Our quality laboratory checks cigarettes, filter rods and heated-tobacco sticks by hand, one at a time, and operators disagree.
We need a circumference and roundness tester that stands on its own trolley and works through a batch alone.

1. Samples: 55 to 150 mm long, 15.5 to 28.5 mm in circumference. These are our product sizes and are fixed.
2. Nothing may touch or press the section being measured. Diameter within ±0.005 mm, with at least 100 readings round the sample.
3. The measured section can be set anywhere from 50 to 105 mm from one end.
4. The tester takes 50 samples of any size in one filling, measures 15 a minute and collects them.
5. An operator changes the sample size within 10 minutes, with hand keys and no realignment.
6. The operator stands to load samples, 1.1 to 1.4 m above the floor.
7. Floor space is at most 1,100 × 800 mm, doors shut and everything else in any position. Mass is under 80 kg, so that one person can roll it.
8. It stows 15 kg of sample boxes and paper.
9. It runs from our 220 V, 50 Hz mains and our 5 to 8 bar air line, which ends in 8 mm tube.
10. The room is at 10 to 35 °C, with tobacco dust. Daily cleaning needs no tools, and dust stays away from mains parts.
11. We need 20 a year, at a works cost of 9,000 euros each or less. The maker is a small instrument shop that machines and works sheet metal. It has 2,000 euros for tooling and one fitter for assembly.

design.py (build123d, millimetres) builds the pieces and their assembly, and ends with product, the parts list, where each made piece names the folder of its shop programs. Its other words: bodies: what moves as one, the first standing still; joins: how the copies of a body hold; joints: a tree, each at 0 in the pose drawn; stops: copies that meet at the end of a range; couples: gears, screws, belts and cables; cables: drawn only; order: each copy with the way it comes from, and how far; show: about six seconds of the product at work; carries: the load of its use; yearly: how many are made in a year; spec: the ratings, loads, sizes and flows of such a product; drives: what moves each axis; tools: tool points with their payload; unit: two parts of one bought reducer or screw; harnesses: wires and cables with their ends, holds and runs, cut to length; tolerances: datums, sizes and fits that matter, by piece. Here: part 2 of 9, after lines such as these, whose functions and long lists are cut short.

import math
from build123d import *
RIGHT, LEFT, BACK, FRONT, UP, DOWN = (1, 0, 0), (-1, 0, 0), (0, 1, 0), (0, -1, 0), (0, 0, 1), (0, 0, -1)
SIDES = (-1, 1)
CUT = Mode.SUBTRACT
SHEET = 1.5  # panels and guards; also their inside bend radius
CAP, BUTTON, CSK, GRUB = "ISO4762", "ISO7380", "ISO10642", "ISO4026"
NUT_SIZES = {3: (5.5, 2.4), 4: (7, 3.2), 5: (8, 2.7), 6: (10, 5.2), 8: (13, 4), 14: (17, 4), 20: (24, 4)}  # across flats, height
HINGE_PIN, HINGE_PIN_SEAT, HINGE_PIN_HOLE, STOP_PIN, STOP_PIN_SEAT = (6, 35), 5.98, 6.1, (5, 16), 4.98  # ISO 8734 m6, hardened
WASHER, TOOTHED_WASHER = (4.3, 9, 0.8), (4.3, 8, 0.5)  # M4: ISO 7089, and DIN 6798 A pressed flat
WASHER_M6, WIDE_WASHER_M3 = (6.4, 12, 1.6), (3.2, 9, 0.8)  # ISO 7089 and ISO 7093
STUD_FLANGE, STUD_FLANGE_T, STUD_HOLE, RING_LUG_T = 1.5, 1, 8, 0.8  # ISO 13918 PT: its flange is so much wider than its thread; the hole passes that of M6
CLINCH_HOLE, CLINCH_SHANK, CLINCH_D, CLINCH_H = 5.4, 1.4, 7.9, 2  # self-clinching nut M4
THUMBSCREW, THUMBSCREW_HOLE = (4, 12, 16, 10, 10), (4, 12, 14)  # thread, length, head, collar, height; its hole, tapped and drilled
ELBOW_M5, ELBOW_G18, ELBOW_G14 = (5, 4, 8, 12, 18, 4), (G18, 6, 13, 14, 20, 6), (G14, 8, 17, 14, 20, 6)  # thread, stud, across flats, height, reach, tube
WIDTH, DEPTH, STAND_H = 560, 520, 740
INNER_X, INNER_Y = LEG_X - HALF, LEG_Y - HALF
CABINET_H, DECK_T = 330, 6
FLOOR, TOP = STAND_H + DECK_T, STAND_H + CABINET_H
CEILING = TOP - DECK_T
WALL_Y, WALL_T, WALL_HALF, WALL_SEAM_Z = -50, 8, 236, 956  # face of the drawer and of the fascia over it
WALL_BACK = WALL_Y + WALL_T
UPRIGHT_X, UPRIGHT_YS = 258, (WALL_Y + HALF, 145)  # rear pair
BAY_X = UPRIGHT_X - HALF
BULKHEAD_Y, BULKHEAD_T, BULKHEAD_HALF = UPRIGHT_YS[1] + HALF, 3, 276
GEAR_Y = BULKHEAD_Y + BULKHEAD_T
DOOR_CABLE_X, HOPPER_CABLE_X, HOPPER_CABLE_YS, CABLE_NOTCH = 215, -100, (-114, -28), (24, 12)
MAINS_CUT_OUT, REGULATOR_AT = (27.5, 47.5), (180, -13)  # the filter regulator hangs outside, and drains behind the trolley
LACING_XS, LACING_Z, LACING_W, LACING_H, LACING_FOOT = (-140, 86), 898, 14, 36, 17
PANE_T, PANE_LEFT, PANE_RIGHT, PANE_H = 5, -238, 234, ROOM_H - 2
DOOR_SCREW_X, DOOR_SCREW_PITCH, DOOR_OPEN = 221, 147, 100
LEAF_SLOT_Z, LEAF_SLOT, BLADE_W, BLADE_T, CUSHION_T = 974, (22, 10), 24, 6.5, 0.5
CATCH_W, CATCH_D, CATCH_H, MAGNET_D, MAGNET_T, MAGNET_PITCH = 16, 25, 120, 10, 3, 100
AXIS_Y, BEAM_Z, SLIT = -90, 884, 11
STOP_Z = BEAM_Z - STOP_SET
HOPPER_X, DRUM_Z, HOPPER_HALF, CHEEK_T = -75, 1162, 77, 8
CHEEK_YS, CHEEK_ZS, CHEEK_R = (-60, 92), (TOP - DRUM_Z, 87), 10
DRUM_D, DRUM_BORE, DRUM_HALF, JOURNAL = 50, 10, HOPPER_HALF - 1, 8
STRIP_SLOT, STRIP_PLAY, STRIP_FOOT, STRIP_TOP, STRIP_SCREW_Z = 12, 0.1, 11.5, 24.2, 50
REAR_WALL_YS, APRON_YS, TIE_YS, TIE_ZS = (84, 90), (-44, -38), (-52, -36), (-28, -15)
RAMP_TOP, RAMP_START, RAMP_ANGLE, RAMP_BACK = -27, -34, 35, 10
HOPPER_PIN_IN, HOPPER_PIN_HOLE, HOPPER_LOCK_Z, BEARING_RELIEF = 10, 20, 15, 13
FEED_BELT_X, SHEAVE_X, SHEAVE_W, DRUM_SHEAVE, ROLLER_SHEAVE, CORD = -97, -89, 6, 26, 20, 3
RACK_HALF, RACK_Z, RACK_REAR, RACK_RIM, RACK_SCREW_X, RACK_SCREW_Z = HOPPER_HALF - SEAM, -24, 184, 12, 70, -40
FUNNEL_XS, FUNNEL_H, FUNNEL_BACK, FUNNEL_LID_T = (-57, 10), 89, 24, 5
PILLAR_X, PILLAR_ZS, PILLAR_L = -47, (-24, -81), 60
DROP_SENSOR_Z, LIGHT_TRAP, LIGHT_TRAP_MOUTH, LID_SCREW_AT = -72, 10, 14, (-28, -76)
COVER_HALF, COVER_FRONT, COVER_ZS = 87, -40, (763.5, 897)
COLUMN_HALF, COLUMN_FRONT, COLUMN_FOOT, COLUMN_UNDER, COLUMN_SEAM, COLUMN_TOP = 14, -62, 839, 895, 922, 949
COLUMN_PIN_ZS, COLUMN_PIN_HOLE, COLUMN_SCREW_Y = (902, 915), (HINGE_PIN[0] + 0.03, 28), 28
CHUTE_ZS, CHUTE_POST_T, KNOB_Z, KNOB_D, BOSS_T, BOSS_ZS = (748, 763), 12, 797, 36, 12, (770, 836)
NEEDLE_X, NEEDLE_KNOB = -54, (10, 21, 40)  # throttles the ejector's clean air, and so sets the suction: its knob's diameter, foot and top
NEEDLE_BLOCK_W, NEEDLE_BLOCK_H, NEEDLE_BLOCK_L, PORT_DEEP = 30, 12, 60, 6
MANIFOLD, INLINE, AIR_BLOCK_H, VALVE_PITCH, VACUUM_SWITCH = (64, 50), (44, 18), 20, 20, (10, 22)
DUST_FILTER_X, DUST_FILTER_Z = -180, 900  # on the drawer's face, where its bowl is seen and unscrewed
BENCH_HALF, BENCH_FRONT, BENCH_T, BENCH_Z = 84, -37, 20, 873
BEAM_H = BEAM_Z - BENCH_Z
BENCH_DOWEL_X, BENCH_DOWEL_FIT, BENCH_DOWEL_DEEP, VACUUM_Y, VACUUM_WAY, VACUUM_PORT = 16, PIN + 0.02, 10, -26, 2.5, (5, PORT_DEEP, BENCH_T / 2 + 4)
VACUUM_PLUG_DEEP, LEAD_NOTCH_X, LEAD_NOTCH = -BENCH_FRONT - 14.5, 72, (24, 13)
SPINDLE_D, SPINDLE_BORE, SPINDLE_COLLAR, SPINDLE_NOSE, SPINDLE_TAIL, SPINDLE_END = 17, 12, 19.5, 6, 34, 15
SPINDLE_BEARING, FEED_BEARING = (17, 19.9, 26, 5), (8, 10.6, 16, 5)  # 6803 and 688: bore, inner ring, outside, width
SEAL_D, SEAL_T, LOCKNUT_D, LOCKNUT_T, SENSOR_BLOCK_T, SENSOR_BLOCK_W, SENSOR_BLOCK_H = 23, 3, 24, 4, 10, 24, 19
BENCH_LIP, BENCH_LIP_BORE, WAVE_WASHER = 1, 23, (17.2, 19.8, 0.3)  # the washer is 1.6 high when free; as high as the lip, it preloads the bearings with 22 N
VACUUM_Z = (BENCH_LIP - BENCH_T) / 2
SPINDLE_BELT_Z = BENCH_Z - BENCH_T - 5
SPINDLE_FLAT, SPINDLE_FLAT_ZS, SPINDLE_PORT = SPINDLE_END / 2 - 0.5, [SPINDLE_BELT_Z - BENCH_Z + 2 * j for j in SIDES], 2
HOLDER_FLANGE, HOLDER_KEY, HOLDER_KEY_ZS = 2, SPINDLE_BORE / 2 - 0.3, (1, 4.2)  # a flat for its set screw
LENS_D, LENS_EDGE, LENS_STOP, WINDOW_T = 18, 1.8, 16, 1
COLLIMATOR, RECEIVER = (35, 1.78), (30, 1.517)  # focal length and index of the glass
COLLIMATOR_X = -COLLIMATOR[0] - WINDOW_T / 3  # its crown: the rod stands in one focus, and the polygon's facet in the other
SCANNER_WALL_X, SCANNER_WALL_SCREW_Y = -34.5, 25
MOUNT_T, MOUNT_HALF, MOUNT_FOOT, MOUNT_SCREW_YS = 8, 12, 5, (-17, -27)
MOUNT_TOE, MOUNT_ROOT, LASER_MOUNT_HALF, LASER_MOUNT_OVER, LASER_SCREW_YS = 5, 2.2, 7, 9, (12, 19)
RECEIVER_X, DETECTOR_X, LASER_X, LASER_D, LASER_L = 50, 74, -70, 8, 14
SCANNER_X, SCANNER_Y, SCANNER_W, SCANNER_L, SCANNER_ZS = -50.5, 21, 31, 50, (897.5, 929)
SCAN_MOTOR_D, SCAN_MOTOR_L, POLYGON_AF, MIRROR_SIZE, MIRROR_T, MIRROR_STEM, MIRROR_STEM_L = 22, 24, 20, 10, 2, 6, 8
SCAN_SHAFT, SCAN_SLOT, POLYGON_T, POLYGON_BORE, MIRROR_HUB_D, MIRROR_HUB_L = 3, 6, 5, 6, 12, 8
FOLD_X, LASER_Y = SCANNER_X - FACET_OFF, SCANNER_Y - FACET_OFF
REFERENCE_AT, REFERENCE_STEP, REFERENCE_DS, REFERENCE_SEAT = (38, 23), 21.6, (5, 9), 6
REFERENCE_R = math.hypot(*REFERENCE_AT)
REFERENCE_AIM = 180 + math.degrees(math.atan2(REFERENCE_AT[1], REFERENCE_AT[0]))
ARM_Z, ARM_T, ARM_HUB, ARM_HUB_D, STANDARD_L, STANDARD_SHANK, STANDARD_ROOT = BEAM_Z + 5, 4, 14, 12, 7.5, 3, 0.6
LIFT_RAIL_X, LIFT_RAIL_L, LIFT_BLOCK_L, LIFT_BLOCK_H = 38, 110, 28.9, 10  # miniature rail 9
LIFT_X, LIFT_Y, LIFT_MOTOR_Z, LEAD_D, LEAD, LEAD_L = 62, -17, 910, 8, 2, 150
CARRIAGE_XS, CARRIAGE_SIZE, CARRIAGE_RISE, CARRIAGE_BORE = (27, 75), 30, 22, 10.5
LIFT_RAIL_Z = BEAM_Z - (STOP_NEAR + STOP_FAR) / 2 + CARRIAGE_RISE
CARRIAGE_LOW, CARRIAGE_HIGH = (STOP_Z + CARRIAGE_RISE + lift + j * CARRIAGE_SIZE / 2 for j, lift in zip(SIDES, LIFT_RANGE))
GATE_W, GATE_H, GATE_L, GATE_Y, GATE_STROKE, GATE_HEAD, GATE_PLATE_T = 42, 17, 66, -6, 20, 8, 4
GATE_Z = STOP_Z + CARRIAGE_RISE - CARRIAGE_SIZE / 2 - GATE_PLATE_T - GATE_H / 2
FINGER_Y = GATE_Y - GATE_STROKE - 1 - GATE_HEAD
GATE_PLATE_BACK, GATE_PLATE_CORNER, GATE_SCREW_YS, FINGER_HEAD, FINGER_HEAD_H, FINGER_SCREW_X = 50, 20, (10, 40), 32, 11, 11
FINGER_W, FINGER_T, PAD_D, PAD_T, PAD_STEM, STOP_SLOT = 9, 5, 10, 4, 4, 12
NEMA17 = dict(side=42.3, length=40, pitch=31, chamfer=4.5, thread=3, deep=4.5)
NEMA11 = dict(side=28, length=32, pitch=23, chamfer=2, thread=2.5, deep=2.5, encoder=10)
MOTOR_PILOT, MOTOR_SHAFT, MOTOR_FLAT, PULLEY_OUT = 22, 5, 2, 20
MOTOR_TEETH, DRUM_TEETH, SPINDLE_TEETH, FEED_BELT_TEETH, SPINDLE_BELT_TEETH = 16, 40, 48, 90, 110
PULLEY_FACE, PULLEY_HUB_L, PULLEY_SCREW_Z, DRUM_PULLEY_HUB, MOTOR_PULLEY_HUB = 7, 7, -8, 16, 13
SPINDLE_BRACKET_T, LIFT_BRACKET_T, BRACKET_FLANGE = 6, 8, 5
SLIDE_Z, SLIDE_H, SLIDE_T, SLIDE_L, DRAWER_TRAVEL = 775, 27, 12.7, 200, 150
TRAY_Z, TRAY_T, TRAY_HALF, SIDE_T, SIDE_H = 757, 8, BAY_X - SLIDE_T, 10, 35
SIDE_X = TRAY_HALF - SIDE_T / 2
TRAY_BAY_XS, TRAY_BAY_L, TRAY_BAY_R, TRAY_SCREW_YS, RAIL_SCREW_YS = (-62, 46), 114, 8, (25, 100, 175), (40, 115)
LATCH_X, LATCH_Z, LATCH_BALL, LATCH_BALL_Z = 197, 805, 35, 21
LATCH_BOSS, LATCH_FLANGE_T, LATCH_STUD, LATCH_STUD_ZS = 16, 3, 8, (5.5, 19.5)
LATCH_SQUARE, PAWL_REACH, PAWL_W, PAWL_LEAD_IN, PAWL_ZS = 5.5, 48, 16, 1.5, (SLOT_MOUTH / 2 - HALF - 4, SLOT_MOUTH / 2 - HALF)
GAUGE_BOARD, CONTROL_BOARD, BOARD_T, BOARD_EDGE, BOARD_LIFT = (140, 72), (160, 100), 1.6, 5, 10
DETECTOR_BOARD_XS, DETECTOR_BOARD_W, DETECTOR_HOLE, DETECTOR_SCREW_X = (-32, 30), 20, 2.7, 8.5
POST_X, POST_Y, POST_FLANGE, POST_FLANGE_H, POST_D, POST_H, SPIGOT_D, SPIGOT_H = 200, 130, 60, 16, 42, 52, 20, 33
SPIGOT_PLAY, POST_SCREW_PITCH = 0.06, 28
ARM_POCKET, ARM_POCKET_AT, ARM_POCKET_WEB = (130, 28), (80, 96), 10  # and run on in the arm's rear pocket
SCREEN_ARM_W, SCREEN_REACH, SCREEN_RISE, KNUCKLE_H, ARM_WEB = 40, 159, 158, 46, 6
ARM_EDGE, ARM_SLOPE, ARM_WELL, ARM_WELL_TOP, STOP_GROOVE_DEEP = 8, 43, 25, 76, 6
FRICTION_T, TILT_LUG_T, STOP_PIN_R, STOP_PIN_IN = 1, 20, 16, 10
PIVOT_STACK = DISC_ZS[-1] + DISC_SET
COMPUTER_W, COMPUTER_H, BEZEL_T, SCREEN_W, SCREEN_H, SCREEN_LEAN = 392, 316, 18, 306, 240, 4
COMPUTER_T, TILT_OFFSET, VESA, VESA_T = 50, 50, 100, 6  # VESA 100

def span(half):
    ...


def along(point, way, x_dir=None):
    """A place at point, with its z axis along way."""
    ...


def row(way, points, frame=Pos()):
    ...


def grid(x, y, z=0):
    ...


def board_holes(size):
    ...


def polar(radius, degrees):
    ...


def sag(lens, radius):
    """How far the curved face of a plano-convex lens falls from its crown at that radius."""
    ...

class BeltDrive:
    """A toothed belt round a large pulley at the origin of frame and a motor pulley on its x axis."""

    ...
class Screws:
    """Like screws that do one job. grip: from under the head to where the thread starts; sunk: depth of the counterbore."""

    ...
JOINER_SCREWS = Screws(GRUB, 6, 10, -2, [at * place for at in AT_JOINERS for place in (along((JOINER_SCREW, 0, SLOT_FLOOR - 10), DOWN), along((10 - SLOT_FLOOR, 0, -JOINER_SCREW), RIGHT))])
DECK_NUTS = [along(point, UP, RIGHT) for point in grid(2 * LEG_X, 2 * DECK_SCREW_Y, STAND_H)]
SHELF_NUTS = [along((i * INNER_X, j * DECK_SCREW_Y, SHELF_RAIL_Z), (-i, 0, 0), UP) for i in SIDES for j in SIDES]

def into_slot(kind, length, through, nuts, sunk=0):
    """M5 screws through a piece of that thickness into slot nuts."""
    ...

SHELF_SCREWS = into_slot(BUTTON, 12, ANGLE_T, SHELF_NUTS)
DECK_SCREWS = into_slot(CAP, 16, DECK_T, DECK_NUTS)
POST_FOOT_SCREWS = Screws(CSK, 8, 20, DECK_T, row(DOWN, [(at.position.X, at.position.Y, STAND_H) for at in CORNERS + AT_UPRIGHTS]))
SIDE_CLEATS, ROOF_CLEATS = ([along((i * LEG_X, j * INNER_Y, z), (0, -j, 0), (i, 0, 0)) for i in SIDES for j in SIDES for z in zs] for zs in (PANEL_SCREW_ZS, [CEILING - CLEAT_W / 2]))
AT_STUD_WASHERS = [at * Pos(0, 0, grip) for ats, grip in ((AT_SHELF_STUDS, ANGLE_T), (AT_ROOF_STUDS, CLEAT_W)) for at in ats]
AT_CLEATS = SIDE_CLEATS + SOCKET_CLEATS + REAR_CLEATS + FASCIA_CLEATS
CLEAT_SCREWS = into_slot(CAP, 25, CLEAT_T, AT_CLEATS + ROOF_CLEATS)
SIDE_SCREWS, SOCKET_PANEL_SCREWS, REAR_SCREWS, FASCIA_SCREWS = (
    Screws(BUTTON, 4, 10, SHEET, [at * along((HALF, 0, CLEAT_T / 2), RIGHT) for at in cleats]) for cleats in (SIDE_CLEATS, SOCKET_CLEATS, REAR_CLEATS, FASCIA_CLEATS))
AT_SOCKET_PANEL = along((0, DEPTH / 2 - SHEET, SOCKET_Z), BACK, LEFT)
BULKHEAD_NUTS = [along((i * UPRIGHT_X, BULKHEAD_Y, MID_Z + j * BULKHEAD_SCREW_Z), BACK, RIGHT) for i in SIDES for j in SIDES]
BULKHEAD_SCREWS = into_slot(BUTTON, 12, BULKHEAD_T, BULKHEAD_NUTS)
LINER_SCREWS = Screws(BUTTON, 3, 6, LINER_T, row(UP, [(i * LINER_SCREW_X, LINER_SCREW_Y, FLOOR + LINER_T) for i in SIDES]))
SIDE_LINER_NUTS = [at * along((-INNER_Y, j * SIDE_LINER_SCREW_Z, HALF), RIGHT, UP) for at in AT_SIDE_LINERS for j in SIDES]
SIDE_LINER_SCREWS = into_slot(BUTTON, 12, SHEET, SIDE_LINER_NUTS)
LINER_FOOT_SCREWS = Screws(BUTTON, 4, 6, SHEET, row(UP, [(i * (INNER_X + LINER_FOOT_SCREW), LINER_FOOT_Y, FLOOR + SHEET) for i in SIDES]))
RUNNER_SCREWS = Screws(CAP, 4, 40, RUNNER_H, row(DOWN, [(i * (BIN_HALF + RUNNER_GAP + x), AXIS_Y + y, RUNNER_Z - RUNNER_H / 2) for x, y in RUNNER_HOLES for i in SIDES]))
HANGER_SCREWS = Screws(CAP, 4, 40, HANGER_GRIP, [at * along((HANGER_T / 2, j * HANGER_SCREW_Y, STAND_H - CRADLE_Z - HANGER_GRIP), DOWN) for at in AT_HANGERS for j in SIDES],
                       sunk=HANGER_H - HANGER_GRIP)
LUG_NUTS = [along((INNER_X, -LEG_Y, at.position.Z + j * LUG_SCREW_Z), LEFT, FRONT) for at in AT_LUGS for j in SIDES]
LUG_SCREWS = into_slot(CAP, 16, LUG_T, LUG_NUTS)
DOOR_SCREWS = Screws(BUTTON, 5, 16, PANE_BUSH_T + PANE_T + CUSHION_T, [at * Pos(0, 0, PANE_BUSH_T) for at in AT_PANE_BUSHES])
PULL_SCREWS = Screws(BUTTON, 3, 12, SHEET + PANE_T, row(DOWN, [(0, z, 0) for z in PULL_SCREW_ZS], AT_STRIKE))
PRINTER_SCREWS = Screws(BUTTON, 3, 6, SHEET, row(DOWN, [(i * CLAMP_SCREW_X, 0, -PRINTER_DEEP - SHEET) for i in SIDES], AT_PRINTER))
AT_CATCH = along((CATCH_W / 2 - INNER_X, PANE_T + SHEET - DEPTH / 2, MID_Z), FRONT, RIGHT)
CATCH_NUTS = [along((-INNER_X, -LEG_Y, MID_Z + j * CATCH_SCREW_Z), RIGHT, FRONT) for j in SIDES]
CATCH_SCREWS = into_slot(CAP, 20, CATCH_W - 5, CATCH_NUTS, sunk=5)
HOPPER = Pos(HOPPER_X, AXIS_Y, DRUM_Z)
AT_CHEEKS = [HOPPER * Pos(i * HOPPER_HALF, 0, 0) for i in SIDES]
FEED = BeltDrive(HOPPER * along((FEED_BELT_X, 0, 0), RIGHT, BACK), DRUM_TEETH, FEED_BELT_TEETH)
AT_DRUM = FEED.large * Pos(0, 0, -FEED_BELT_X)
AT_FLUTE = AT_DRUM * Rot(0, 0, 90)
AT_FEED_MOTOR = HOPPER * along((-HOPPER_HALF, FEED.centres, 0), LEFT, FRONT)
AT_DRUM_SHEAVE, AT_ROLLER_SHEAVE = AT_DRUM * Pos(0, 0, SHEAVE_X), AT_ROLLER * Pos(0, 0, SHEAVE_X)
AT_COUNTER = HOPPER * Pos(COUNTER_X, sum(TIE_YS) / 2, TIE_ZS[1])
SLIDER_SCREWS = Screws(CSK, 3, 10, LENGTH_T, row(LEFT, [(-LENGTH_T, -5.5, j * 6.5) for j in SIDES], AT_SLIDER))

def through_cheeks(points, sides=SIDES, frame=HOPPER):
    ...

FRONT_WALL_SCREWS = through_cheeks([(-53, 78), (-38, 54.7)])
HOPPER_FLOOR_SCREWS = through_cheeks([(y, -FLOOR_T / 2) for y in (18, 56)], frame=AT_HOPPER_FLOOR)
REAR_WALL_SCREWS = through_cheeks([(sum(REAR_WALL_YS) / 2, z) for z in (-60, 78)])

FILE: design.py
APRON_SCREWS = through_cheeks([(sum(APRON_YS) / 2, z) for z in (-83, -46)])
TIE_SCREWS = through_cheeks([(sum(TIE_YS) / 2, sum(TIE_ZS) / 2)])
RAMP_SCREWS = through_cheeks([((SLIT + RAMP_BACK) / 2, RAMP_START)])
RAMP_FOOT_SCREW = through_cheeks([((SLIT + RAMP_BACK) / 2, -80)], sides=[1])
CHEEK_SCREWS = [FRONT_WALL_SCREWS, HOPPER_FLOOR_SCREWS, REAR_WALL_SCREWS, APRON_SCREWS, TIE_SCREWS, RAMP_SCREWS, RAMP_FOOT_SCREW]
HOPPER_LOCK_SCREWS = Screws(GRUB, 4, 8, 0, [HOPPER * along((i * (HOPPER_HALF + CHEEK_T / 2), y, CHEEK_ZS[0] + HOPPER_LOCK_Z), (0, j, 0)) for i in SIDES for j, y in zip(SIDES, CHEEK_YS)])
GUIDE_SCREWS = Screws(BUTTON, 3, 8, SHEET, row(FRONT, [(x, -SLIT / 2 - SHEET, z) for x, z in [(-68, -52), (-68, -82), (-30, -82)]], HOPPER))
GUARD_SCREWS = Screws(BUTTON, 3, 8, SHEET, row(BACK, [(i * 50, TIE_YS[1] + SHEET, sum(TIE_ZS) / 2) for i in SIDES], HOPPER))
COUNTER_SCREW = Screws(CAP, 3, 16, 9.5, row(DOWN, [(0, 0, -9.5)], AT_COUNTER), sunk=3.5)
DRIVE_COVER_SCREWS = Screws(CSK, 3, 16, CHEEK_T, row(RIGHT, [(0, y, 58) for y in (-5, 60)], AT_CHEEKS[0]))
FEED_MOTOR_SCREWS = Screws(CAP, 3, 12, CHEEK_T, row(UP, grid(NEMA17["pitch"], NEMA17["pitch"], CHEEK_T), AT_FEED_MOTOR))
RACK_SCREWS = Screws(BUTTON, 4, 8, SHEET, row(BACK, [(i * RACK_SCREW_X, REAR_WALL_YS[1] + SHEET, RACK_SCREW_Z) for i in SIDES], HOPPER))


def on_flat(frame, flat, d, length, outside, z=0):
    """A set screw along the x axis of frame, from a hub of radius outside down onto a flat."""
    return Screws(GRUB, d, length, flat + length - outside, [frame * along((flat + length, 0, z), RIGHT)])


JOURNAL_FLAT, DRUM_FLAT = JOURNAL / 2 - 0.5, DRUM_BORE / 2 - 0.5
DRUM_SCREW = on_flat(AT_DRUM, DRUM_FLAT, 5, 20, DRUM_D / 2)
STRIP_SCREWS = Screws(CAP, 3, 6, 1.5, row(RIGHT, [(STRIP_FOOT + 1.5, 0, z) for z in span(STRIP_SCREW_Z)], AT_FLUTE), sunk=STRIP_TOP - STRIP_FOOT - 1.5)
DRUM_SHEAVE_SCREW = on_flat(AT_DRUM_SHEAVE, JOURNAL_FLAT, 3, 4, DRUM_SHEAVE / 2)
ROLLER_SHEAVE_SCREW = on_flat(AT_ROLLER_SHEAVE, JOURNAL_FLAT, 3, 4, ROLLER_SHEAVE / 2)
DRUM_PULLEY_SCREW = on_flat(FEED.large, JOURNAL_FLAT, 3, 4, DRUM_PULLEY_HUB / 2, PULLEY_SCREW_Z)
FEED_PULLEY_SCREW = on_flat(FEED.small, MOTOR_FLAT, 3, 4, MOTOR_PULLEY_HUB / 2, PULLEY_SCREW_Z)

# Places and screws: funnel
FUNNEL = Pos(0, AXIS_Y, CEILING)
AT_FUNNEL_LID = FUNNEL * along((0, -SLIT / 2, 0), FRONT, RIGHT)
FUNNEL_SCREWS = Screws(CSK, 4, 16, DECK_T, row(UP, [(x, 15, DECK_T) for x in (-45, -5)], FUNNEL))
AT_PILLARS = row(FRONT, [(PILLAR_X, -SLIT / 2 - FUNNEL_LID_T, z) for z in PILLAR_ZS], FUNNEL)
AT_LID_SCREW = AT_FUNNEL_LID * Pos(*LID_SCREW_AT, FUNNEL_LID_T)
HOOD_SCREWS = Screws(BUTTON, 4, 8, SHEET, [at * Pos(0, 0, PILLAR_L + SHEET) for at in AT_PILLARS])
AT_DROP_SENSOR = FUNNEL * along((0, SLIT / 2, DROP_SENSOR_Z), FRONT)
AT_SENSOR_NUTS = [AT_CATCH * along((0, 0, -CATCH_D), DOWN, RIGHT), AT_DROP_SENSOR * along((0, 0, SLIT / 2 - FUNNEL_BACK), DOWN)]

# Places and screws: measuring head
AT_WALL = along((0, WALL_BACK, BEAM_Z), FRONT, RIGHT)
BENCH = Pos(0, AXIS_Y, BENCH_Z)
AT_COLUMN, AT_CHUTE = Pos(0, AXIS_Y, COLUMN_SEAM), Pos(0, AXIS_Y, CHUTE_ZS[0])
AT_COVER, AT_BOSS = Pos(0, AXIS_Y, COVER_ZS[1]), along((0, AXIS_Y + COVER_FRONT, KNOB_Z), FRONT, RIGHT)
AT_SCANNER = Pos(SCANNER_X, AXIS_Y + SCANNER_Y, SCANNER_ZS[0])


def from_behind(kind, d, length, points):
    """Screws through the drawer front from behind, at x and z."""
    return Screws(kind, d, length, WALL_T, row(BACK, [(x, WALL_BACK, z) for x, z in points]))


BENCH_SCREWS = from_behind(CAP, 5, 20, [(i * 58, BENCH_Z - BENCH_T / 2) for i in SIDES])
AT_BENCH_DOWELS = row(FRONT, [(i * BENCH_DOWEL_X, WALL_BACK, BENCH_Z - BENCH_T / 2) for i in SIDES])
AT_COLUMN_PINS = row(FRONT, [(0, WALL_BACK, z) for z in COLUMN_PIN_ZS])
COLUMN_SCREW_HOLE = along((COLUMN_HALF, AXIS_Y + COLUMN_SCREW_Y, COLUMN_PIN_ZS[1]), RIGHT)
AT_COLUMN_SCREW = COLUMN_SCREW_HOLE * Pos(0, 0, HINGE_PIN[0] / 2 + THUMBSCREW[1] - COLUMN_HALF)
INLET_SCREWS = Screws(CAP, 4, 25, 17, row(DOWN, [(i * 7, -20, -17) for i in SIDES], AT_COLUMN), sunk=COLUMN_SEAM - COLUMN_UNDER - 17)
CHUTE_SCREWS = from_behind(CSK, 3, 16, [(i * 10.5, CHUTE_ZS[0] + 7) for i in SIDES])
SCANNER_SCREWS = from_behind(CAP, 3, 16, [(SCANNER_X + i * 11, SCANNER_ZS[0] + 12) for i in SIDES])
SCAN_MOTOR_SCREW = on_flat(AT_SCANNER, SCAN_MOTOR_D / 2, 3, 4, SCANNER_W / 2, 12)
AT_POLYGON = Pos(SCANNER_X, AXIS_Y + SCANNER_Y, BEAM_Z)
AT_MIRROR_HUB, AT_POLYGON_WASHER = AT_POLYGON * Pos(0, 0, POLYGON_T / 2), AT_POLYGON * along((0, 0, -POLYGON_T / 2), DOWN)
POLYGON_SCREW = Screws(BUTTON, 3, 6, WIDE_WASHER_M3[2] + 0.2, [AT_POLYGON_WASHER * Pos(0, 0, WIDE_WASHER_M3[2])])
MIRROR_HUB_SCREW = on_flat(AT_MIRROR_HUB, SCAN_SHAFT / 2 - 0.5, 3, 4, MIRROR_HUB_D / 2, MIRROR_HUB_L - 3)
AT_NEEDLE_BLOCK = along((NEEDLE_X, WALL_Y, KNOB_Z), FRONT, UP)
NEEDLE_PORTS = [AT_NEEDLE_BLOCK * Pos(0, 0, NEEDLE_BLOCK_L) * Rot(0, 0, 135), AT_NEEDLE_BLOCK * along((0, 0, 0), DOWN)]
NEEDLE_BLOCK_SCREWS = from_behind(CAP, 3, 16, [(NEEDLE_X + i * 11, KNOB_Z) for i in SIDES])
BOSS_SCREWS = Screws(BUTTON, 3, 12, SHEET, row(DOWN, [(i * 7, 30, -SHEET) for i in SIDES], AT_BOSS))
WALL_CABLE_HOLES = [(-77, 886, 12), (LEAD_NOTCH_X, 886, 14), (NEEDLE_X, KNOB_Z, 13), (-71, 846, 8), (80, 805, 8), (SCANNER_X, SCANNER_ZS[0] + 26, 6)]  # x, z, diameter
WALL_HOSE_HOLES = [(-50, 822, 8), (-70, 772, 8), *[(DUST_FILTER_X, DUST_FILTER_Z + z, 14) for z in (-INLINE[0] / 2 - ELBOW_M5[3], INLINE[0] / 2 + ELBOW_M5[3])]]
AT_SPINDLE_BEARINGS = [BENCH * Pos(0, 0, z) for z in (-SPINDLE_BEARING[3], BENCH_LIP - BENCH_T)]
AT_SEALS = [BENCH * Pos(0, 0, VACUUM_Z + j * 3 - SEAL_T / 2) for j in (1, -1)]
AT_LOCKNUT = BENCH * Pos(0, 0, -SPINDLE_TAIL)
AT_VACUUM_ELBOW = BENCH * along((0, VACUUM_Y, -BENCH_T), DOWN, LEFT)
VACUUM_PLUG = Screws(GRUB, 4, 4, 0, row(FRONT, [(0, BENCH_FRONT, VACUUM_Z)], BENCH))
SPIN = BeltDrive(along((0, AXIS_Y, SPINDLE_BELT_Z), UP, BACK), SPINDLE_TEETH, SPINDLE_BELT_TEETH)
AT_SPINDLE_BRACKET = Pos(0, AXIS_Y + SPIN.centres, SPINDLE_BELT_Z + PULLEY_OUT)
AT_SPINDLE_MOTOR = AT_SPINDLE_BRACKET * Rot(180, 0, 0)
SPINDLE_MOTOR_SCREWS = Screws(CAP, 3, 10, SPINDLE_BRACKET_T, row(UP, grid(NEMA17["pitch"], NEMA17["pitch"], SPINDLE_BRACKET_T), AT_SPINDLE_MOTOR))
SPINDLE_BRACKET_SCREWS = Screws(CSK, 4, 12, BRACKET_FLANGE, row(BACK, [(i * 16, WALL_BACK + BRACKET_FLANGE, BEAM_Z) for i in SIDES]))
SPINDLE_PULLEY_SCREW = on_flat(SPIN.large, SPINDLE_FLAT, 3, 4, SPIN.r1)
SPIN_PULLEY_SCREW = on_flat(SPIN.small, MOTOR_FLAT, 3, 4, MOTOR_PULLEY_HUB / 2, PULLEY_SCREW_Z)
AT_SPINDLE = SPIN.large * Pos(0, 0, BENCH_Z - SPINDLE_BELT_Z)
HOLDER_SCREW = on_flat(AT_SPINDLE * Rot(0, 0, 90), HOLDER_KEY, 3, 4, SPINDLE_COLLAR / 2, sum(HOLDER_KEY_ZS) / 2)
AT_SENSOR_BLOCK = BENCH * Pos(-32, 0, -BENCH_T)
AT_SPINDLE_SENSOR = AT_LOCKNUT * along((-LOCKNUT_D / 2 - 0.6, 0, LOCKNUT_T / 2 - 1), RIGHT)
SENSOR_BLOCK_SCREWS = Screws(CAP, 3, 25, SENSOR_BLOCK_H, row(DOWN, [(0, j * SENSOR_BLOCK_W / 3, -SENSOR_BLOCK_H) for j in SIDES], AT_SENSOR_BLOCK))
AT_SCANNER_WALL, AT_LENS_MOUNT = BENCH * Pos(SCANNER_WALL_X, 0, 0), BENCH * Pos(RECEIVER_X, 0, 0)
AT_DETECTOR_MOUNT = BENCH * Pos(DETECTOR_X, 0, 0)
AT_LASER_MOUNT = BENCH * Pos(LASER_X, LASER_Y, 0)
LENS_SEAT, LENS_MOUNT_END = 2 - MOUNT_T / 2, DETECTOR_X - RECEIVER_X - MOUNT_T / 2 - 0.2
COLLIMATOR_SEAT = COLLIMATOR_X - sag(COLLIMATOR, LENS_STOP / 2) - SCANNER_WALL_X
AT_COLLIMATOR = BENCH * along((COLLIMATOR_X - sag(COLLIMATOR, LENS_D / 2) - LENS_EDGE, 0, BEAM_H), RIGHT)
AT_WINDOW = AT_SCANNER_WALL * along((MOUNT_T / 2, 0, BEAM_H), LEFT)
AT_RECEIVER = AT_LENS_MOUNT * along((LENS_SEAT + LENS_EDGE + sag(RECEIVER, LENS_D / 2) - sag(RECEIVER, LENS_STOP / 2), 0, BEAM_H), LEFT)
MOUNT_SCREWS = Screws(CAP, 3, 10, MOUNT_FOOT, [AT_DETECTOR_MOUNT * Pos(0, y, MOUNT_FOOT) for y in MOUNT_SCREW_YS])
SCANNER_WALL_SCREWS, LENS_MOUNT_SCREWS = (Screws(CAP, 3, 25, 18.5, [at * Pos(0, y, 18.5) for y in ys], sunk=2 * BEAM_H - 18.5)
                                          for at, ys in ((AT_SCANNER_WALL, span(SCANNER_WALL_SCREW_Y)), (AT_LENS_MOUNT, MOUNT_SCREW_YS)))
LASER_MOUNT_SCREWS = Screws(CAP, 3, 10, MOUNT_FOOT, [AT_LASER_MOUNT * Pos(0, y, MOUNT_FOOT) for y in LASER_SCREW_YS])
AT_LASER = AT_LASER_MOUNT * along((0, 0, BEAM_H), RIGHT, UP)
LASER_SCREW = on_flat(AT_LASER, LASER_D / 2, 3, 4, LASER_MOUNT_OVER)
AT_MIRROR_POST = BENCH * Pos(FOLD_X, 0, 0) * Rot(0, 0, 45) * Pos(-MIRROR_T, 0, 0)
AT_DETECTOR_BOARD = AT_DETECTOR_MOUNT * along((MOUNT_T / 2 + BOARD_T, 0, BEAM_H), LEFT, FRONT)
DETECTOR_SCREWS = Screws(CAP, 2.5, 6, BOARD_T, row(DOWN, [(i * DETECTOR_SCREW_X, 0, 0) for i in SIDES], AT_DETECTOR_BOARD))
AT_REFERENCE_MOTOR = BENCH * Pos(*REFERENCE_AT, -REFERENCE_SEAT) * Rot(0, 0, 90)
AT_REFERENCE_ARM = Pos(REFERENCE_AT[0], AXIS_Y + REFERENCE_AT[1], ARM_Z) * Rot(0, 0, REFERENCE_AIM - REFERENCE_STEP)
AT_REFERENCE_SHAFT = AT_REFERENCE_ARM * Pos(0, 0, BENCH_Z - REFERENCE_SEAT - ARM_Z) * Rot(0, 0, 90)
STANDARD_POINTS = [polar(REFERENCE_R, -k * REFERENCE_STEP) for k in range(2)]
REFERENCE_MOTOR_SCREWS = Screws(CAP, 2.5, 5, 3, row(UP, grid(NEMA11["pitch"], NEMA11["pitch"], 3), AT_REFERENCE_MOTOR), sunk=3)
REFERENCE_ARM_SCREW = on_flat(AT_REFERENCE_SHAFT, MOTOR_FLAT, 3, 4, ARM_HUB_D / 2, 14)

# Places and screws: height stop
AT_LIFT_RAIL = along((LIFT_RAIL_X, WALL_BACK, LIFT_RAIL_Z), BACK, UP)
AT_LIFT_BLOCK = along((LIFT_RAIL_X, WALL_BACK, STOP_Z + CARRIAGE_RISE), BACK, UP)
AT_CARRIAGE = Pos(LIFT_X, LIFT_Y, STOP_Z + CARRIAGE_RISE)
AT_LEAD_NUT = AT_CARRIAGE * Pos(0, 0, CARRIAGE_SIZE / 2)
AT_LIFT_BRACKET = Pos(LIFT_X, LIFT_Y, LIFT_MOTOR_Z)
AT_LIFT_MOTOR = AT_LIFT_BRACKET * Rot(180, 0, 0)
AT_LIFT_SENSOR = along((CARRIAGE_XS[0] + 6, LIFT_Y + 5, CARRIAGE_HIGH + 0.2), DOWN)
AT_LOWER_STOP, AT_UPPER_STOP = Pos(LIFT_X, LIFT_Y, TRAY_Z), AT_LIFT_MOTOR * Pos(0, 0, LIFT_BRACKET_T)
AT_HOME_NUTS = [along((AT_SENSOR_BLOCK.position.X - SENSOR_BLOCK_T / 2, AXIS_Y, AT_SPINDLE_SENSOR.position.Z), LEFT),
                AT_LIFT_SENSOR * Pos(0, 0, AT_LIFT_SENSOR.position.Z - LIFT_MOTOR_Z + LIFT_BRACKET_T)]
AT_GATE, AT_FINGER, AT_PAD = Pos(0, GATE_Y, GATE_Z), Pos(0, FINGER_Y, GATE_Z), Pos(0, AXIS_Y, STOP_Z)
AT_GATE_PLATE = Pos(0, 0, GATE_Z + GATE_H / 2)
AT_GATE_ELBOWS = [AT_GATE * along((-GATE_W / 2, y, 0), LEFT, UP) for y in (8, GATE_L - 8)]
LIFT_RAIL_SCREWS = Screws(CAP, 3, 8, 3, [AT_LIFT_RAIL * Pos(20 * k, 0, 3) for k in range(-2, 3)], sunk=3.5)
CARRIAGE_SCREWS = Screws(CAP, 3, 20, 17.5, row(UP, grid(10, 15, LIFT_BLOCK_H + 17.5), AT_LIFT_BLOCK), sunk=12.5)
LEAD_NUT_SCREWS = Screws(CAP, 3, 10, 3.5, [AT_LEAD_NUT * Pos(0, j * 8, 3.5) for j in SIDES])
LIFT_MOTOR_SCREWS = Screws(CAP, 3, 12, LIFT_BRACKET_T, row(UP, grid(NEMA17["pitch"], NEMA17["pitch"], LIFT_BRACKET_T), AT_LIFT_MOTOR))
LIFT_BRACKET_SCREWS = Screws(CSK, 4, 12, BRACKET_FLANGE, row(BACK, [(x, WALL_BACK + BRACKET_FLANGE, LIFT_MOTOR_Z - 20) for x in (33, 47)]))
GATE_PLATE_SCREWS = Screws(CAP, 4, 12, GATE_PLATE_T, row(DOWN, [(LIFT_RAIL_X, LIFT_Y + j * 7, 0) for j in SIDES], AT_GATE_PLATE))
GATE_SCREWS = Screws(CSK, 4, 12, GATE_PLATE_T, row(UP, [(0, y, GATE_PLATE_T) for y in GATE_SCREW_YS], AT_GATE_PLATE))
FINGER_SCREWS = Screws(CSK, 3, 10, FINGER_T, row(FRONT, [(i * FINGER_SCREW_X, -FINGER_T, 0) for i in SIDES], AT_FINGER))

# Places and screws: drawer
AT_TRAY = Pos(0, WALL_BACK, TRAY_Z)
AT_DRAWER_SIDES = [Pos(i * SIDE_X, WALL_BACK, TRAY_Z) for i in SIDES]
AT_SLIDES = [along((i * BAY_X, WALL_BACK, SLIDE_Z), (-i, 0, 0), BACK) for i in SIDES]
SLIDE_NUTS = [along((i * BAY_X, y, SLIDE_Z), (-i, 0, 0), BACK) for i in SIDES for y in UPRIGHT_YS]
SLIDE_SCREWS = into_slot(BUTTON, 10, 1.2, SLIDE_NUTS)
DRAWER_RAIL_SCREWS = Screws(BUTTON, 4, 16, SIDE_T, [at * Pos(x, 0, SLIDE_T + SIDE_T) for at in AT_SLIDES for x in RAIL_SCREW_YS])
TRAY_SCREWS = Screws(CSK, 4, 16, TRAY_T, [at * along((0, y, -TRAY_T), DOWN) for at in AT_DRAWER_SIDES for y in TRAY_SCREW_YS])
WALL_SCREWS = Screws(CSK, 4, 16, WALL_T, [at * along((0, -WALL_T, z), FRONT) for at in AT_DRAWER_SIDES for z in (8, SIDE_H - 8)])
AT_LATCHES = [along((i * LATCH_X, WALL_Y, LATCH_Z), FRONT, (i, 0, 0)) for i in SIDES]
LATCH_SCREWS = Screws(BUTTON, 3, 8, LATCH_FLANGE_T, [at * along((0, j * 13, -WALL_T - LATCH_FLANGE_T), DOWN) for at in AT_LATCHES for j in SIDES])
AT_PAWL_WASHERS = [at * along((0, 0, PAWL_ZS[0]), DOWN) for at in AT_LATCHES]
PAWL_SCREWS = Screws(BUTTON, 4, 8, WASHER[2], [at * Pos(0, 0, WASHER[2]) for at in AT_PAWL_WASHERS])
AT_GAUGE_BOARD = Pos(6, 117, TRAY_Z + BOARD_LIFT)
AT_CABLE_POSTS = [Pos(38, 156, TRAY_Z), Pos(124, 78, TRAY_Z) * Rot(0, 0, 180)]  # for the drawer's loops and for the motor leads
CABLE_POST_SCREWS = Screws(BUTTON, 4, 8, SHEET, [at * Pos(i * 18, -11, SHEET) for at in AT_CABLE_POSTS for i in SIDES])
AT_MANIFOLD, AT_EJECTOR, AT_DUST_FILTER = Pos(-140, 115, TRAY_Z), Pos(-135, -8, TRAY_Z), along((DUST_FILTER_X, WALL_Y, DUST_FILTER_Z), FRONT, UP)
AT_VALVES = [AT_MANIFOLD * Pos(i * VALVE_PITCH / 2, 0, AIR_BLOCK_H) for i in SIDES]
MANIFOLD_SCREWS = Screws(CAP, 4, 25, AIR_BLOCK_H, row(UP, [(i * 26, 18, AIR_BLOCK_H) for i in SIDES], AT_MANIFOLD))
EJECTOR_SCREWS, DUST_FILTER_SCREWS = (Screws(CAP, 3, 25, AIR_BLOCK_H, [at * Pos(i * 16, i * 5.5, AIR_BLOCK_H) for i in SIDES]) for at in (AT_EJECTOR, AT_DUST_FILTER))
MANIFOLD_PORTS = row(FRONT, [(k * VALVE_PITCH, -MANIFOLD[1] / 2, 12) for k in (-1, 0, 1)], AT_MANIFOLD)
MANIFOLD_FEED, MANIFOLD_VENT = (AT_MANIFOLD * along((i * MANIFOLD[0] / 2, 0, 11), (i, 0, 0), UP) for i in (1, -1))
INLINE_PORTS = [along((i * INLINE[0] / 2, 0, 12), (i, 0, 0)) for i in SIDES]
EJECTOR_PORTS = [*INLINE_PORTS, along((0, INLINE[1] / 2, 12), BACK)]  # vacuum, supply and vacuum switch
AT_FITTINGS = MANIFOLD_PORTS + [AT_EJECTOR * port for port in INLINE_PORTS] + NEEDLE_PORTS[1:]
AT_VACUUM_SWITCH = AT_EJECTOR * EJECTOR_PORTS[2]
AT_ELBOWS = [AT_VACUUM_ELBOW, *[AT_DUST_FILTER * along(port.position, (i, 0, 0), DOWN) for i, port in zip(SIDES, INLINE_PORTS)]]


# Places and screws: mains, control and air behind the bulkhead
def on_bulkhead(x, z):
    return along((x, GEAR_Y, z), BACK, LEFT)


AT_SUPPLY, AT_DIN_RAIL, AT_DUCT = on_bulkhead(150, 1000), on_bulkhead(150, 870), on_bulkhead(60, 922)
AT_CONTROL_BOARD = on_bulkhead(-55, 1000) * Pos(0, 0, BOARD_LIFT)
AT_REGULATOR, AT_PRESSURE_SWITCH = AT_SOCKET_PANEL * Pos(*REGULATOR_AT, SHEET), on_bulkhead(-165, 850)
AT_BUSHINGS = [on_bulkhead(x, z) for x, z in [(166, 815), (-125, 922), (48, 1046), (-155, 1046)]]
AT_AIR_UNION, AT_TWIN_GLAND = on_bulkhead(-8, 815), on_bulkhead(46, 1021)
AT_UNION_NUT, AT_GLAND_NUT = (at * along((0, 0, -BULKHEAD_T), DOWN, BACK) for at in (AT_AIR_UNION, AT_TWIN_GLAND))
DRIVER_H, TERMINAL_W, END_STOP_W, TIE_MOUNT_H, RAIL_H, BRIDGE_Y, DUCT = 55, 5.2, 6, 4.5, 7.5, 2.5, (320, 25, 30)
AT_DRIVERS = [on_bulkhead(-20, 868), *[Pos(135, y, TRAY_Z) for y in (55, 25, -5)]]
AT_TERMINALS = [AT_DIN_RAIL * Pos((k - 3.5) * TERMINAL_W, 0, RAIL_H) for k in range(9)]  # 24 V and 0 V in turn three times, then three for earth
AT_END_STOPS = [at * Pos(i * (TERMINAL_W + END_STOP_W) / 2, 0, 0) for i, at in zip(SIDES, AT_TERMINALS[::8])]
AT_BRIDGES = [at * Pos(0, j * BRIDGE_Y, 38) for j, at in zip(SIDES, AT_TERMINALS[2:])]
GAUGE_STANDOFFS, CONTROL_STANDOFFS = ([at * hole * Pos(0, 0, -BOARD_LIFT) for hole in board_holes(size)] for at, size in ((AT_GAUGE_BOARD, GAUGE_BOARD), (AT_CONTROL_BOARD, CONTROL_BOARD)))
GAUGE_BOARD_SCREWS, CONTROL_BOARD_SCREWS = (Screws(BUTTON, 3, 6, BOARD_T, [at * Pos(0, 0, BOARD_LIFT + BOARD_T) for at in ats]) for ats in (GAUGE_STANDOFFS, CONTROL_STANDOFFS))
CLINCH_GRIP = BULKHEAD_T - CLINCH_SHANK
FEED_DRIVER_SCREWS, DRAWER_DRIVER_SCREWS = (Screws(BUTTON, 4, length, 3 + under, [at * Pos(i * 39.5, 0, 3) for at in ats for i in SIDES])
                                            for ats, length, under in ((AT_DRIVERS[:1], 8, CLINCH_GRIP), (AT_DRIVERS[1:], 10, 0)))
SUPPLY_SCREWS = Screws(BUTTON, 3, 6, BULKHEAD_T, row(DOWN, grid(117, 77, -BULKHEAD_T), AT_SUPPLY))
DIN_SCREWS = Screws(BUTTON, 4, 8, 1 + CLINCH_GRIP, [AT_DIN_RAIL * Pos(i * 40, 0, 1) for i in SIDES])
DUCT_SCREWS = Screws(BUTTON, 4, 8, SHEET + CLINCH_GRIP, [AT_DUCT * Pos(i * 130, 0, SHEET) for i in SIDES])
AT_LACING_BAR = Pos(0, GEAR_Y, LACING_Z)
LACING_SCREWS = Screws(BUTTON, 4, 8, SHEET + CLINCH_GRIP, row(BACK, [(x + i * (LACING_FOOT - 6), SHEET, 0) for i, x in zip(SIDES, LACING_XS)], AT_LACING_BAR))

AT_CLINCH_NUTS = [at * Pos(0, 0, CLINCH_SHANK) for like in (FEED_DRIVER_SCREWS, DIN_SCREWS, DUCT_SCREWS, LACING_SCREWS) for at in like.nuts]
REGULATOR_SCREWS = Screws(BUTTON, 4, 10, SHEET, row(DOWN, [(i * 13, 0, -SHEET) for i in SIDES], AT_REGULATOR))
PRESSURE_SWITCH_SCREWS = Screws(BUTTON, 3, 8, BULKHEAD_T, row(DOWN, [(i * 10, i * 10, -BULKHEAD_T) for i in SIDES], AT_PRESSURE_SWITCH))
REGULATOR_PORTS = [AT_REGULATOR * along((i * 20, 0, 25), (i, 0, 0), DOWN) for i in SIDES]  # outlet and inlet
AT_MAINS_INLET, AT_HOSE_BUSHING = AT_SOCKET_PANEL * Pos(-175, 0, SHEET), AT_REGULATOR * Pos(-20 - ELBOW_G14[3], 0, 0)
AT_SHUT_OFF, SHUT_OFF_L = REGULATOR_PORTS[1], 33
SHUT_OFF_STEM = along((0, 0, 16), BACK, UP)
AT_FAN = AT_SOCKET_PANEL * Pos(-20, 0, 0)
FAN_SIZE, FAN_T, FAN_PITCH, FAN_BORE, FAN_SCREEN_T = 60, 25, 50, 57, 3
FAN_MAT_T, FAN_COVER, FAN_HEAD_ROOM = 5, 64, (9, 3)  # the cover's width, and its room for the heads of the fan's screws
DATA_SOCKETS = {"USB": (38, 14, 7, 30), "Network": (78, 16, 14, 28), "Serial": (116, 19, 11, 25)}  # x on the panel, cut-out, screws apart
AT_DATA = {name: AT_SOCKET_PANEL * Pos(sizes[0], -10, 0) for name, sizes in DATA_SOCKETS.items()}
DATA_SCREWS = {name: Screws(BUTTON, 3, 6, SHEET, [AT_DATA[name] * Pos(i * sizes[3] / 2, 0, SHEET) for i in SIDES]) for name, sizes in DATA_SOCKETS.items()}
MAINS_INLET_SCREWS = Screws(CSK, 3, 10, 3 + SHEET, [AT_MAINS_INLET * Pos(i * 20, 0, 3) for i in SIDES])
FAN_SCREWS = Screws(BUTTON, 4, 35, FAN_SCREEN_T + SHEET + FAN_T, row(UP, grid(FAN_PITCH, FAN_PITCH, SHEET + FAN_SCREEN_T), AT_FAN))
EARTH_SCREW = Screws(BUTTON, 4, 16, SHEET, [AT_SOCKET_PANEL * Pos(-125, 25, SHEET)])
BOND_SCREWS = Screws(BUTTON, 4, 20, DECK_T, row(DOWN, [(x, y, STAND_H) for x, y in [(188, 196), (-222, 192), (222, 192)]]))  # earth studs: frame, left and right panel
AT_EARTH_WASHERS = EARTH_SCREW.nuts + BOND_SCREWS.nuts
AT_EARTH_RINGS = [at * Pos(0, 0, TOOTHED_WASHER[2] + NUT_SIZES[4][1]) for at in AT_EARTH_WASHERS]
AT_EARTH_NUTS = [at * Pos(0, 0, z) for at, rings in zip(AT_EARTH_RINGS, (2, 1, 1, 1)) for z in (-NUT_SIZES[4][1], RING_LUG_T * rings)]
AT_PANEL_STUDS = [along((i * (WIDTH / 2 - SHEET), 192, 860), (-i, 0, 0), DOWN) for i in SIDES] + [along((190, DEPTH / 2 - SHEET, 925), FRONT, RIGHT)]
AT_PANEL_RINGS = [at * Pos(0, 0, STUD_FLANGE_T + NUT_SIZES[4][1]) for at in AT_PANEL_STUDS]
AT_PANEL_NUTS = [at * Pos(0, 0, z) for at in AT_PANEL_RINGS for z in (-NUT_SIZES[4][1], RING_LUG_T)]
AT_ROOF_EARTH = along((200, 228, CEILING), DOWN, RIGHT)
AT_ROOF_RING = AT_ROOF_EARTH * Pos(0, 0, STUD_FLANGE_T + NUT_SIZES[6][1])
AT_STUD_NUTS = [at * Pos(0, 0, WASHER_M6[2]) for at in AT_STUD_WASHERS] + [AT_ROOF_RING * Pos(0, 0, z) for z in (-NUT_SIZES[6][1], RING_LUG_T)]
AT_MAINS_FILTER, FILTER_HEADER = Pos(105, 200, FLOOR), 4
AT_FILTER_ENDS = [AT_MAINS_FILTER * along((23 * way[0], 0, 20), way, BACK) for way in (RIGHT, LEFT)]  # line and load
MAINS_FILTER_SCREWS = Screws(BUTTON, 4, 6, 1, [AT_MAINS_FILTER * Pos(0, j * 24, 1) for j in SIDES])
AT_SLOT_NUTS = SHELF_NUTS + DECK_NUTS + AT_CLEATS + ROOF_CLEATS + BULKHEAD_NUTS + LUG_NUTS + CATCH_NUTS + SLIDE_NUTS + SIDE_LINER_NUTS

# Places and screws: computer
AT_POST = Pos(POST_X, POST_Y, TOP)
AT_SCREEN_ARM = AT_POST * Pos(0, 0, POST_H + FRICTION_T)
ARM_END = AT_SCREEN_ARM * along((SCREEN_REACH, 0, SCREEN_RISE), RIGHT, BACK)
AT_TILT_HEAD = AT_SCREEN_ARM * Pos(SCREEN_REACH + FRICTION_T + TILT_LUG_T / 2, 0, SCREEN_RISE) * Rot(-SCREEN_LEAN, 0, 0)
AT_COMPUTER = AT_TILT_HEAD * along((0, -TILT_OFFSET, 0), FRONT, RIGHT)
AT_STOP_PINS = [at * Pos(STOP_PIN_R, 0, -STOP_PIN_IN) for at in (AT_POST * Pos(0, 0, POST_H), ARM_END)]
SCREEN_POST_SCREWS = Screws(CAP, 6, 16, DECK_T, row(DOWN, grid(POST_SCREW_PITCH, POST_SCREW_PITCH, -DECK_T), AT_POST))
SWIVEL_SCREW = Screws(CAP, 8, 25, FRICTION_T + ARM_WEB + PIVOT_STACK, [AT_SCREEN_ARM * Pos(0, 0, SPIGOT_H + ARM_WEB + PIVOT_STACK)])
TILT_SCREW = Screws(CAP, 8, 40, FRICTION_T + TILT_LUG_T + PIVOT_STACK, [ARM_END * Pos(0, 0, FRICTION_T + TILT_LUG_T + PIVOT_STACK)])
AT_PIVOT_STACKS = [screw.places[0] * Pos(0, 0, -PIVOT_STACK) for screw in (TILT_SCREW, SWIVEL_SCREW)]
TILT_HEAD_SCREWS = Screws(CSK, 6, 20, VESA_T, [AT_COMPUTER * Pos(0, j * 12, 0) for j in SIDES])
VESA_SCREWS = Screws(CAP, 4, 12, VESA_T, row(DOWN, grid(VESA, VESA, -VESA_T), AT_COMPUTER))

# Tie mounts: what each sticks on, and its place, with x along the cable
TIE_MOUNTS = {
    **{name: ("Top plate-1", along((x, y, CEILING), DOWN, BACK)) for name, (x, y) in {
        "feed front": (-112, 19), "feed rear": (-112, 105), "sensors": (-155, 115), "door front": (-DOOR_CABLE_X, -148), "door rear": (-DOOR_CABLE_X, -5),
        "counter": (-DOOR_CABLE_X, -72), "drop": (-56, 35), "printer front": (DOOR_CABLE_X, -80), "drawer": (48, 108), "board": (48, 204)}.items()},
    **{name: ("Top plate-1", along((x, y, CEILING), DOWN, (1, -1, 0))) for name, (x, y) in {"printer rear": (95, 68), "printer middle": (195, -18)}.items()},
    **{name: ("Drawer front-1", along((x, WALL_BACK, z), BACK, way)) for name, (x, z, way) in {
        "wall top": (-22, 944, RIGHT), "wall left": (-95, 860, UP), "wall right": (125, 880, RIGHT), "vacuum": (-130, 825, RIGHT), "ejector": (-152, 888, UP), "detector": (104, 830, UP)}.items()},
    **{name: ("Bulkhead-1", along((x, GEAR_Y, z), BACK, way)) for name, (x, z, way) in {
        "mains": (40, 855, UP), "cover earth": (236, 922, RIGHT), "roof earth": (252, 972, UP), "air in": (-222, 812, UP), "pressure": (-165, 915, UP)}.items()},
    **{name: ("Bulkhead-1", along((x, BULKHEAD_Y, z), FRONT, way)) for name, (x, z, way) in {
        "power low": (166, 882, UP), "power high": (185, 975, UP), "data": (130, 1005, RIGHT), "air": (-40, 900, UP)}.items()},
    **{name: ("Drawer plate-1", along((x, y, TRAY_Z), UP, way)) for name, (x, y, way) in {"tray": (-76, 38, BACK), "tray right": (80, 15, BACK), "valves": (-82, 146, RIGHT), "switch": (-98, 62, RIGHT)}.items()},
    "drivers": ("Stepper driver-2", AT_DRIVERS[1] * along((-35, 0, 36), LEFT, BACK)),
    "bench": ("Gauge bench-1", BENCH * along((-73, 24, -BENCH_T), DOWN, BACK)),
    "post": ("Front corner post-1", along((-INNER_X, -230, 1000), RIGHT, UP)),
    "leaf": ("Hinge leaf-1", along((DOOR_SCREW_X, PANE_T + CUSHION_T + BLADE_T - DEPTH / 2, 997), BACK, UP)),
    "arm": ("Screen arm-1", AT_SCREEN_ARM * along((ARM_POCKET_AT[0], ARM_POCKET_WEB / 2, ARM_POCKET_AT[1]), BACK, RIGHT) * Rot(0, 0, -ARM_SLOPE)),
}


# Features. Each works on the part that is being built.
def block(xs, ys, zs, mode=Mode.ADD):
    with Locations((sum(xs) / 2, sum(ys) / 2, sum(zs) / 2)):
        Box(*(abs(b - a) for a, b in (xs, ys, zs)), mode=mode)


def rounds(d, zs, places=(Pos(),), mode=Mode.ADD):
    """Cylinders along the z axis of each place."""
    with Locations(*[place * Pos(0, 0, sum(zs) / 2) for place in places]):
        Cylinder(d / 2, abs(zs[1] - zs[0]), mode=mode)


def bore(d, zs, places=(Pos(),)):
    rounds(d, zs, places, CUT)


def pad(xs, ys, zs, r=0, plane=Plane.XY, mode=Mode.ADD):
    """A rectangle with corners of radius r, extruded from one height over its plane to another."""
    with BuildSketch(plane.offset(zs[0])) as sketch:
        with Locations((sum(xs) / 2, sum(ys) / 2)):
            Rectangle(abs(xs[1] - xs[0]), abs(ys[1] - ys[0]))
        if r:
            fillet(sketch.vertices(), r)
    extrude(sketch.sketch, zs[1] - zs[0], dir=plane.z_dir, mode=mode)


def slots(points, length, width, zs, turn=0, plane=Plane.XY, mode=CUT):
    with BuildSketch(plane.offset(zs[0])) as sketch:
        with Locations(*points):
            SlotOverall(length, width, rotation=turn)
    extrude(sketch.sketch, zs[1] - zs[0], dir=plane.z_dir, mode=mode)


def outline(points):
    """A face within straight lines; a point's third number is the radius of that corner."""
    corners, edges, path = [Vector(p[0], p[1]) for p in points], [], []
    for k, point in enumerate(points):
        here = corners[k]
        if len(point) == 2:
            path.append([here])
            continue
        back, on = (corners[k - 1] - here).normalized(), (corners[(k + 1) % len(points)] - here).normalized()
        half = math.acos(back.dot(on)) / 2
        reach = point[2] / math.tan(half)
        path.append([here + back * reach, here + (back + on).normalized() * point[2] * (1 / math.sin(half) - 1), here + on * reach])
    for this, following in zip(path, path[1:] + path[:1]):
        edges += [Edge.make_three_point_arc(*this)] if len(this) == 3 else []
        edges.append(Edge.make_line(this[-1], following[0]))
    face = Face(Wire(edges))
    return face if face.normal_at().Z > 0 else -face


def prism(points, zs, plane=Plane.XY, mode=Mode.ADD):
    extrude(plane.offset(zs[0]) * outline(points), zs[1] - zs[0], dir=plane.z_dir, mode=mode)


def turned(points, place=Pos(), mode=Mode.ADD):
    """Revolves (diameter, z) points about the z axis of place."""
    section = place * (Plane.XZ * outline([(p[0] / 2, *p[1:]) for p in points]))
    revolve(section, Axis(place.position, Plane(place).z_dir), mode=mode)
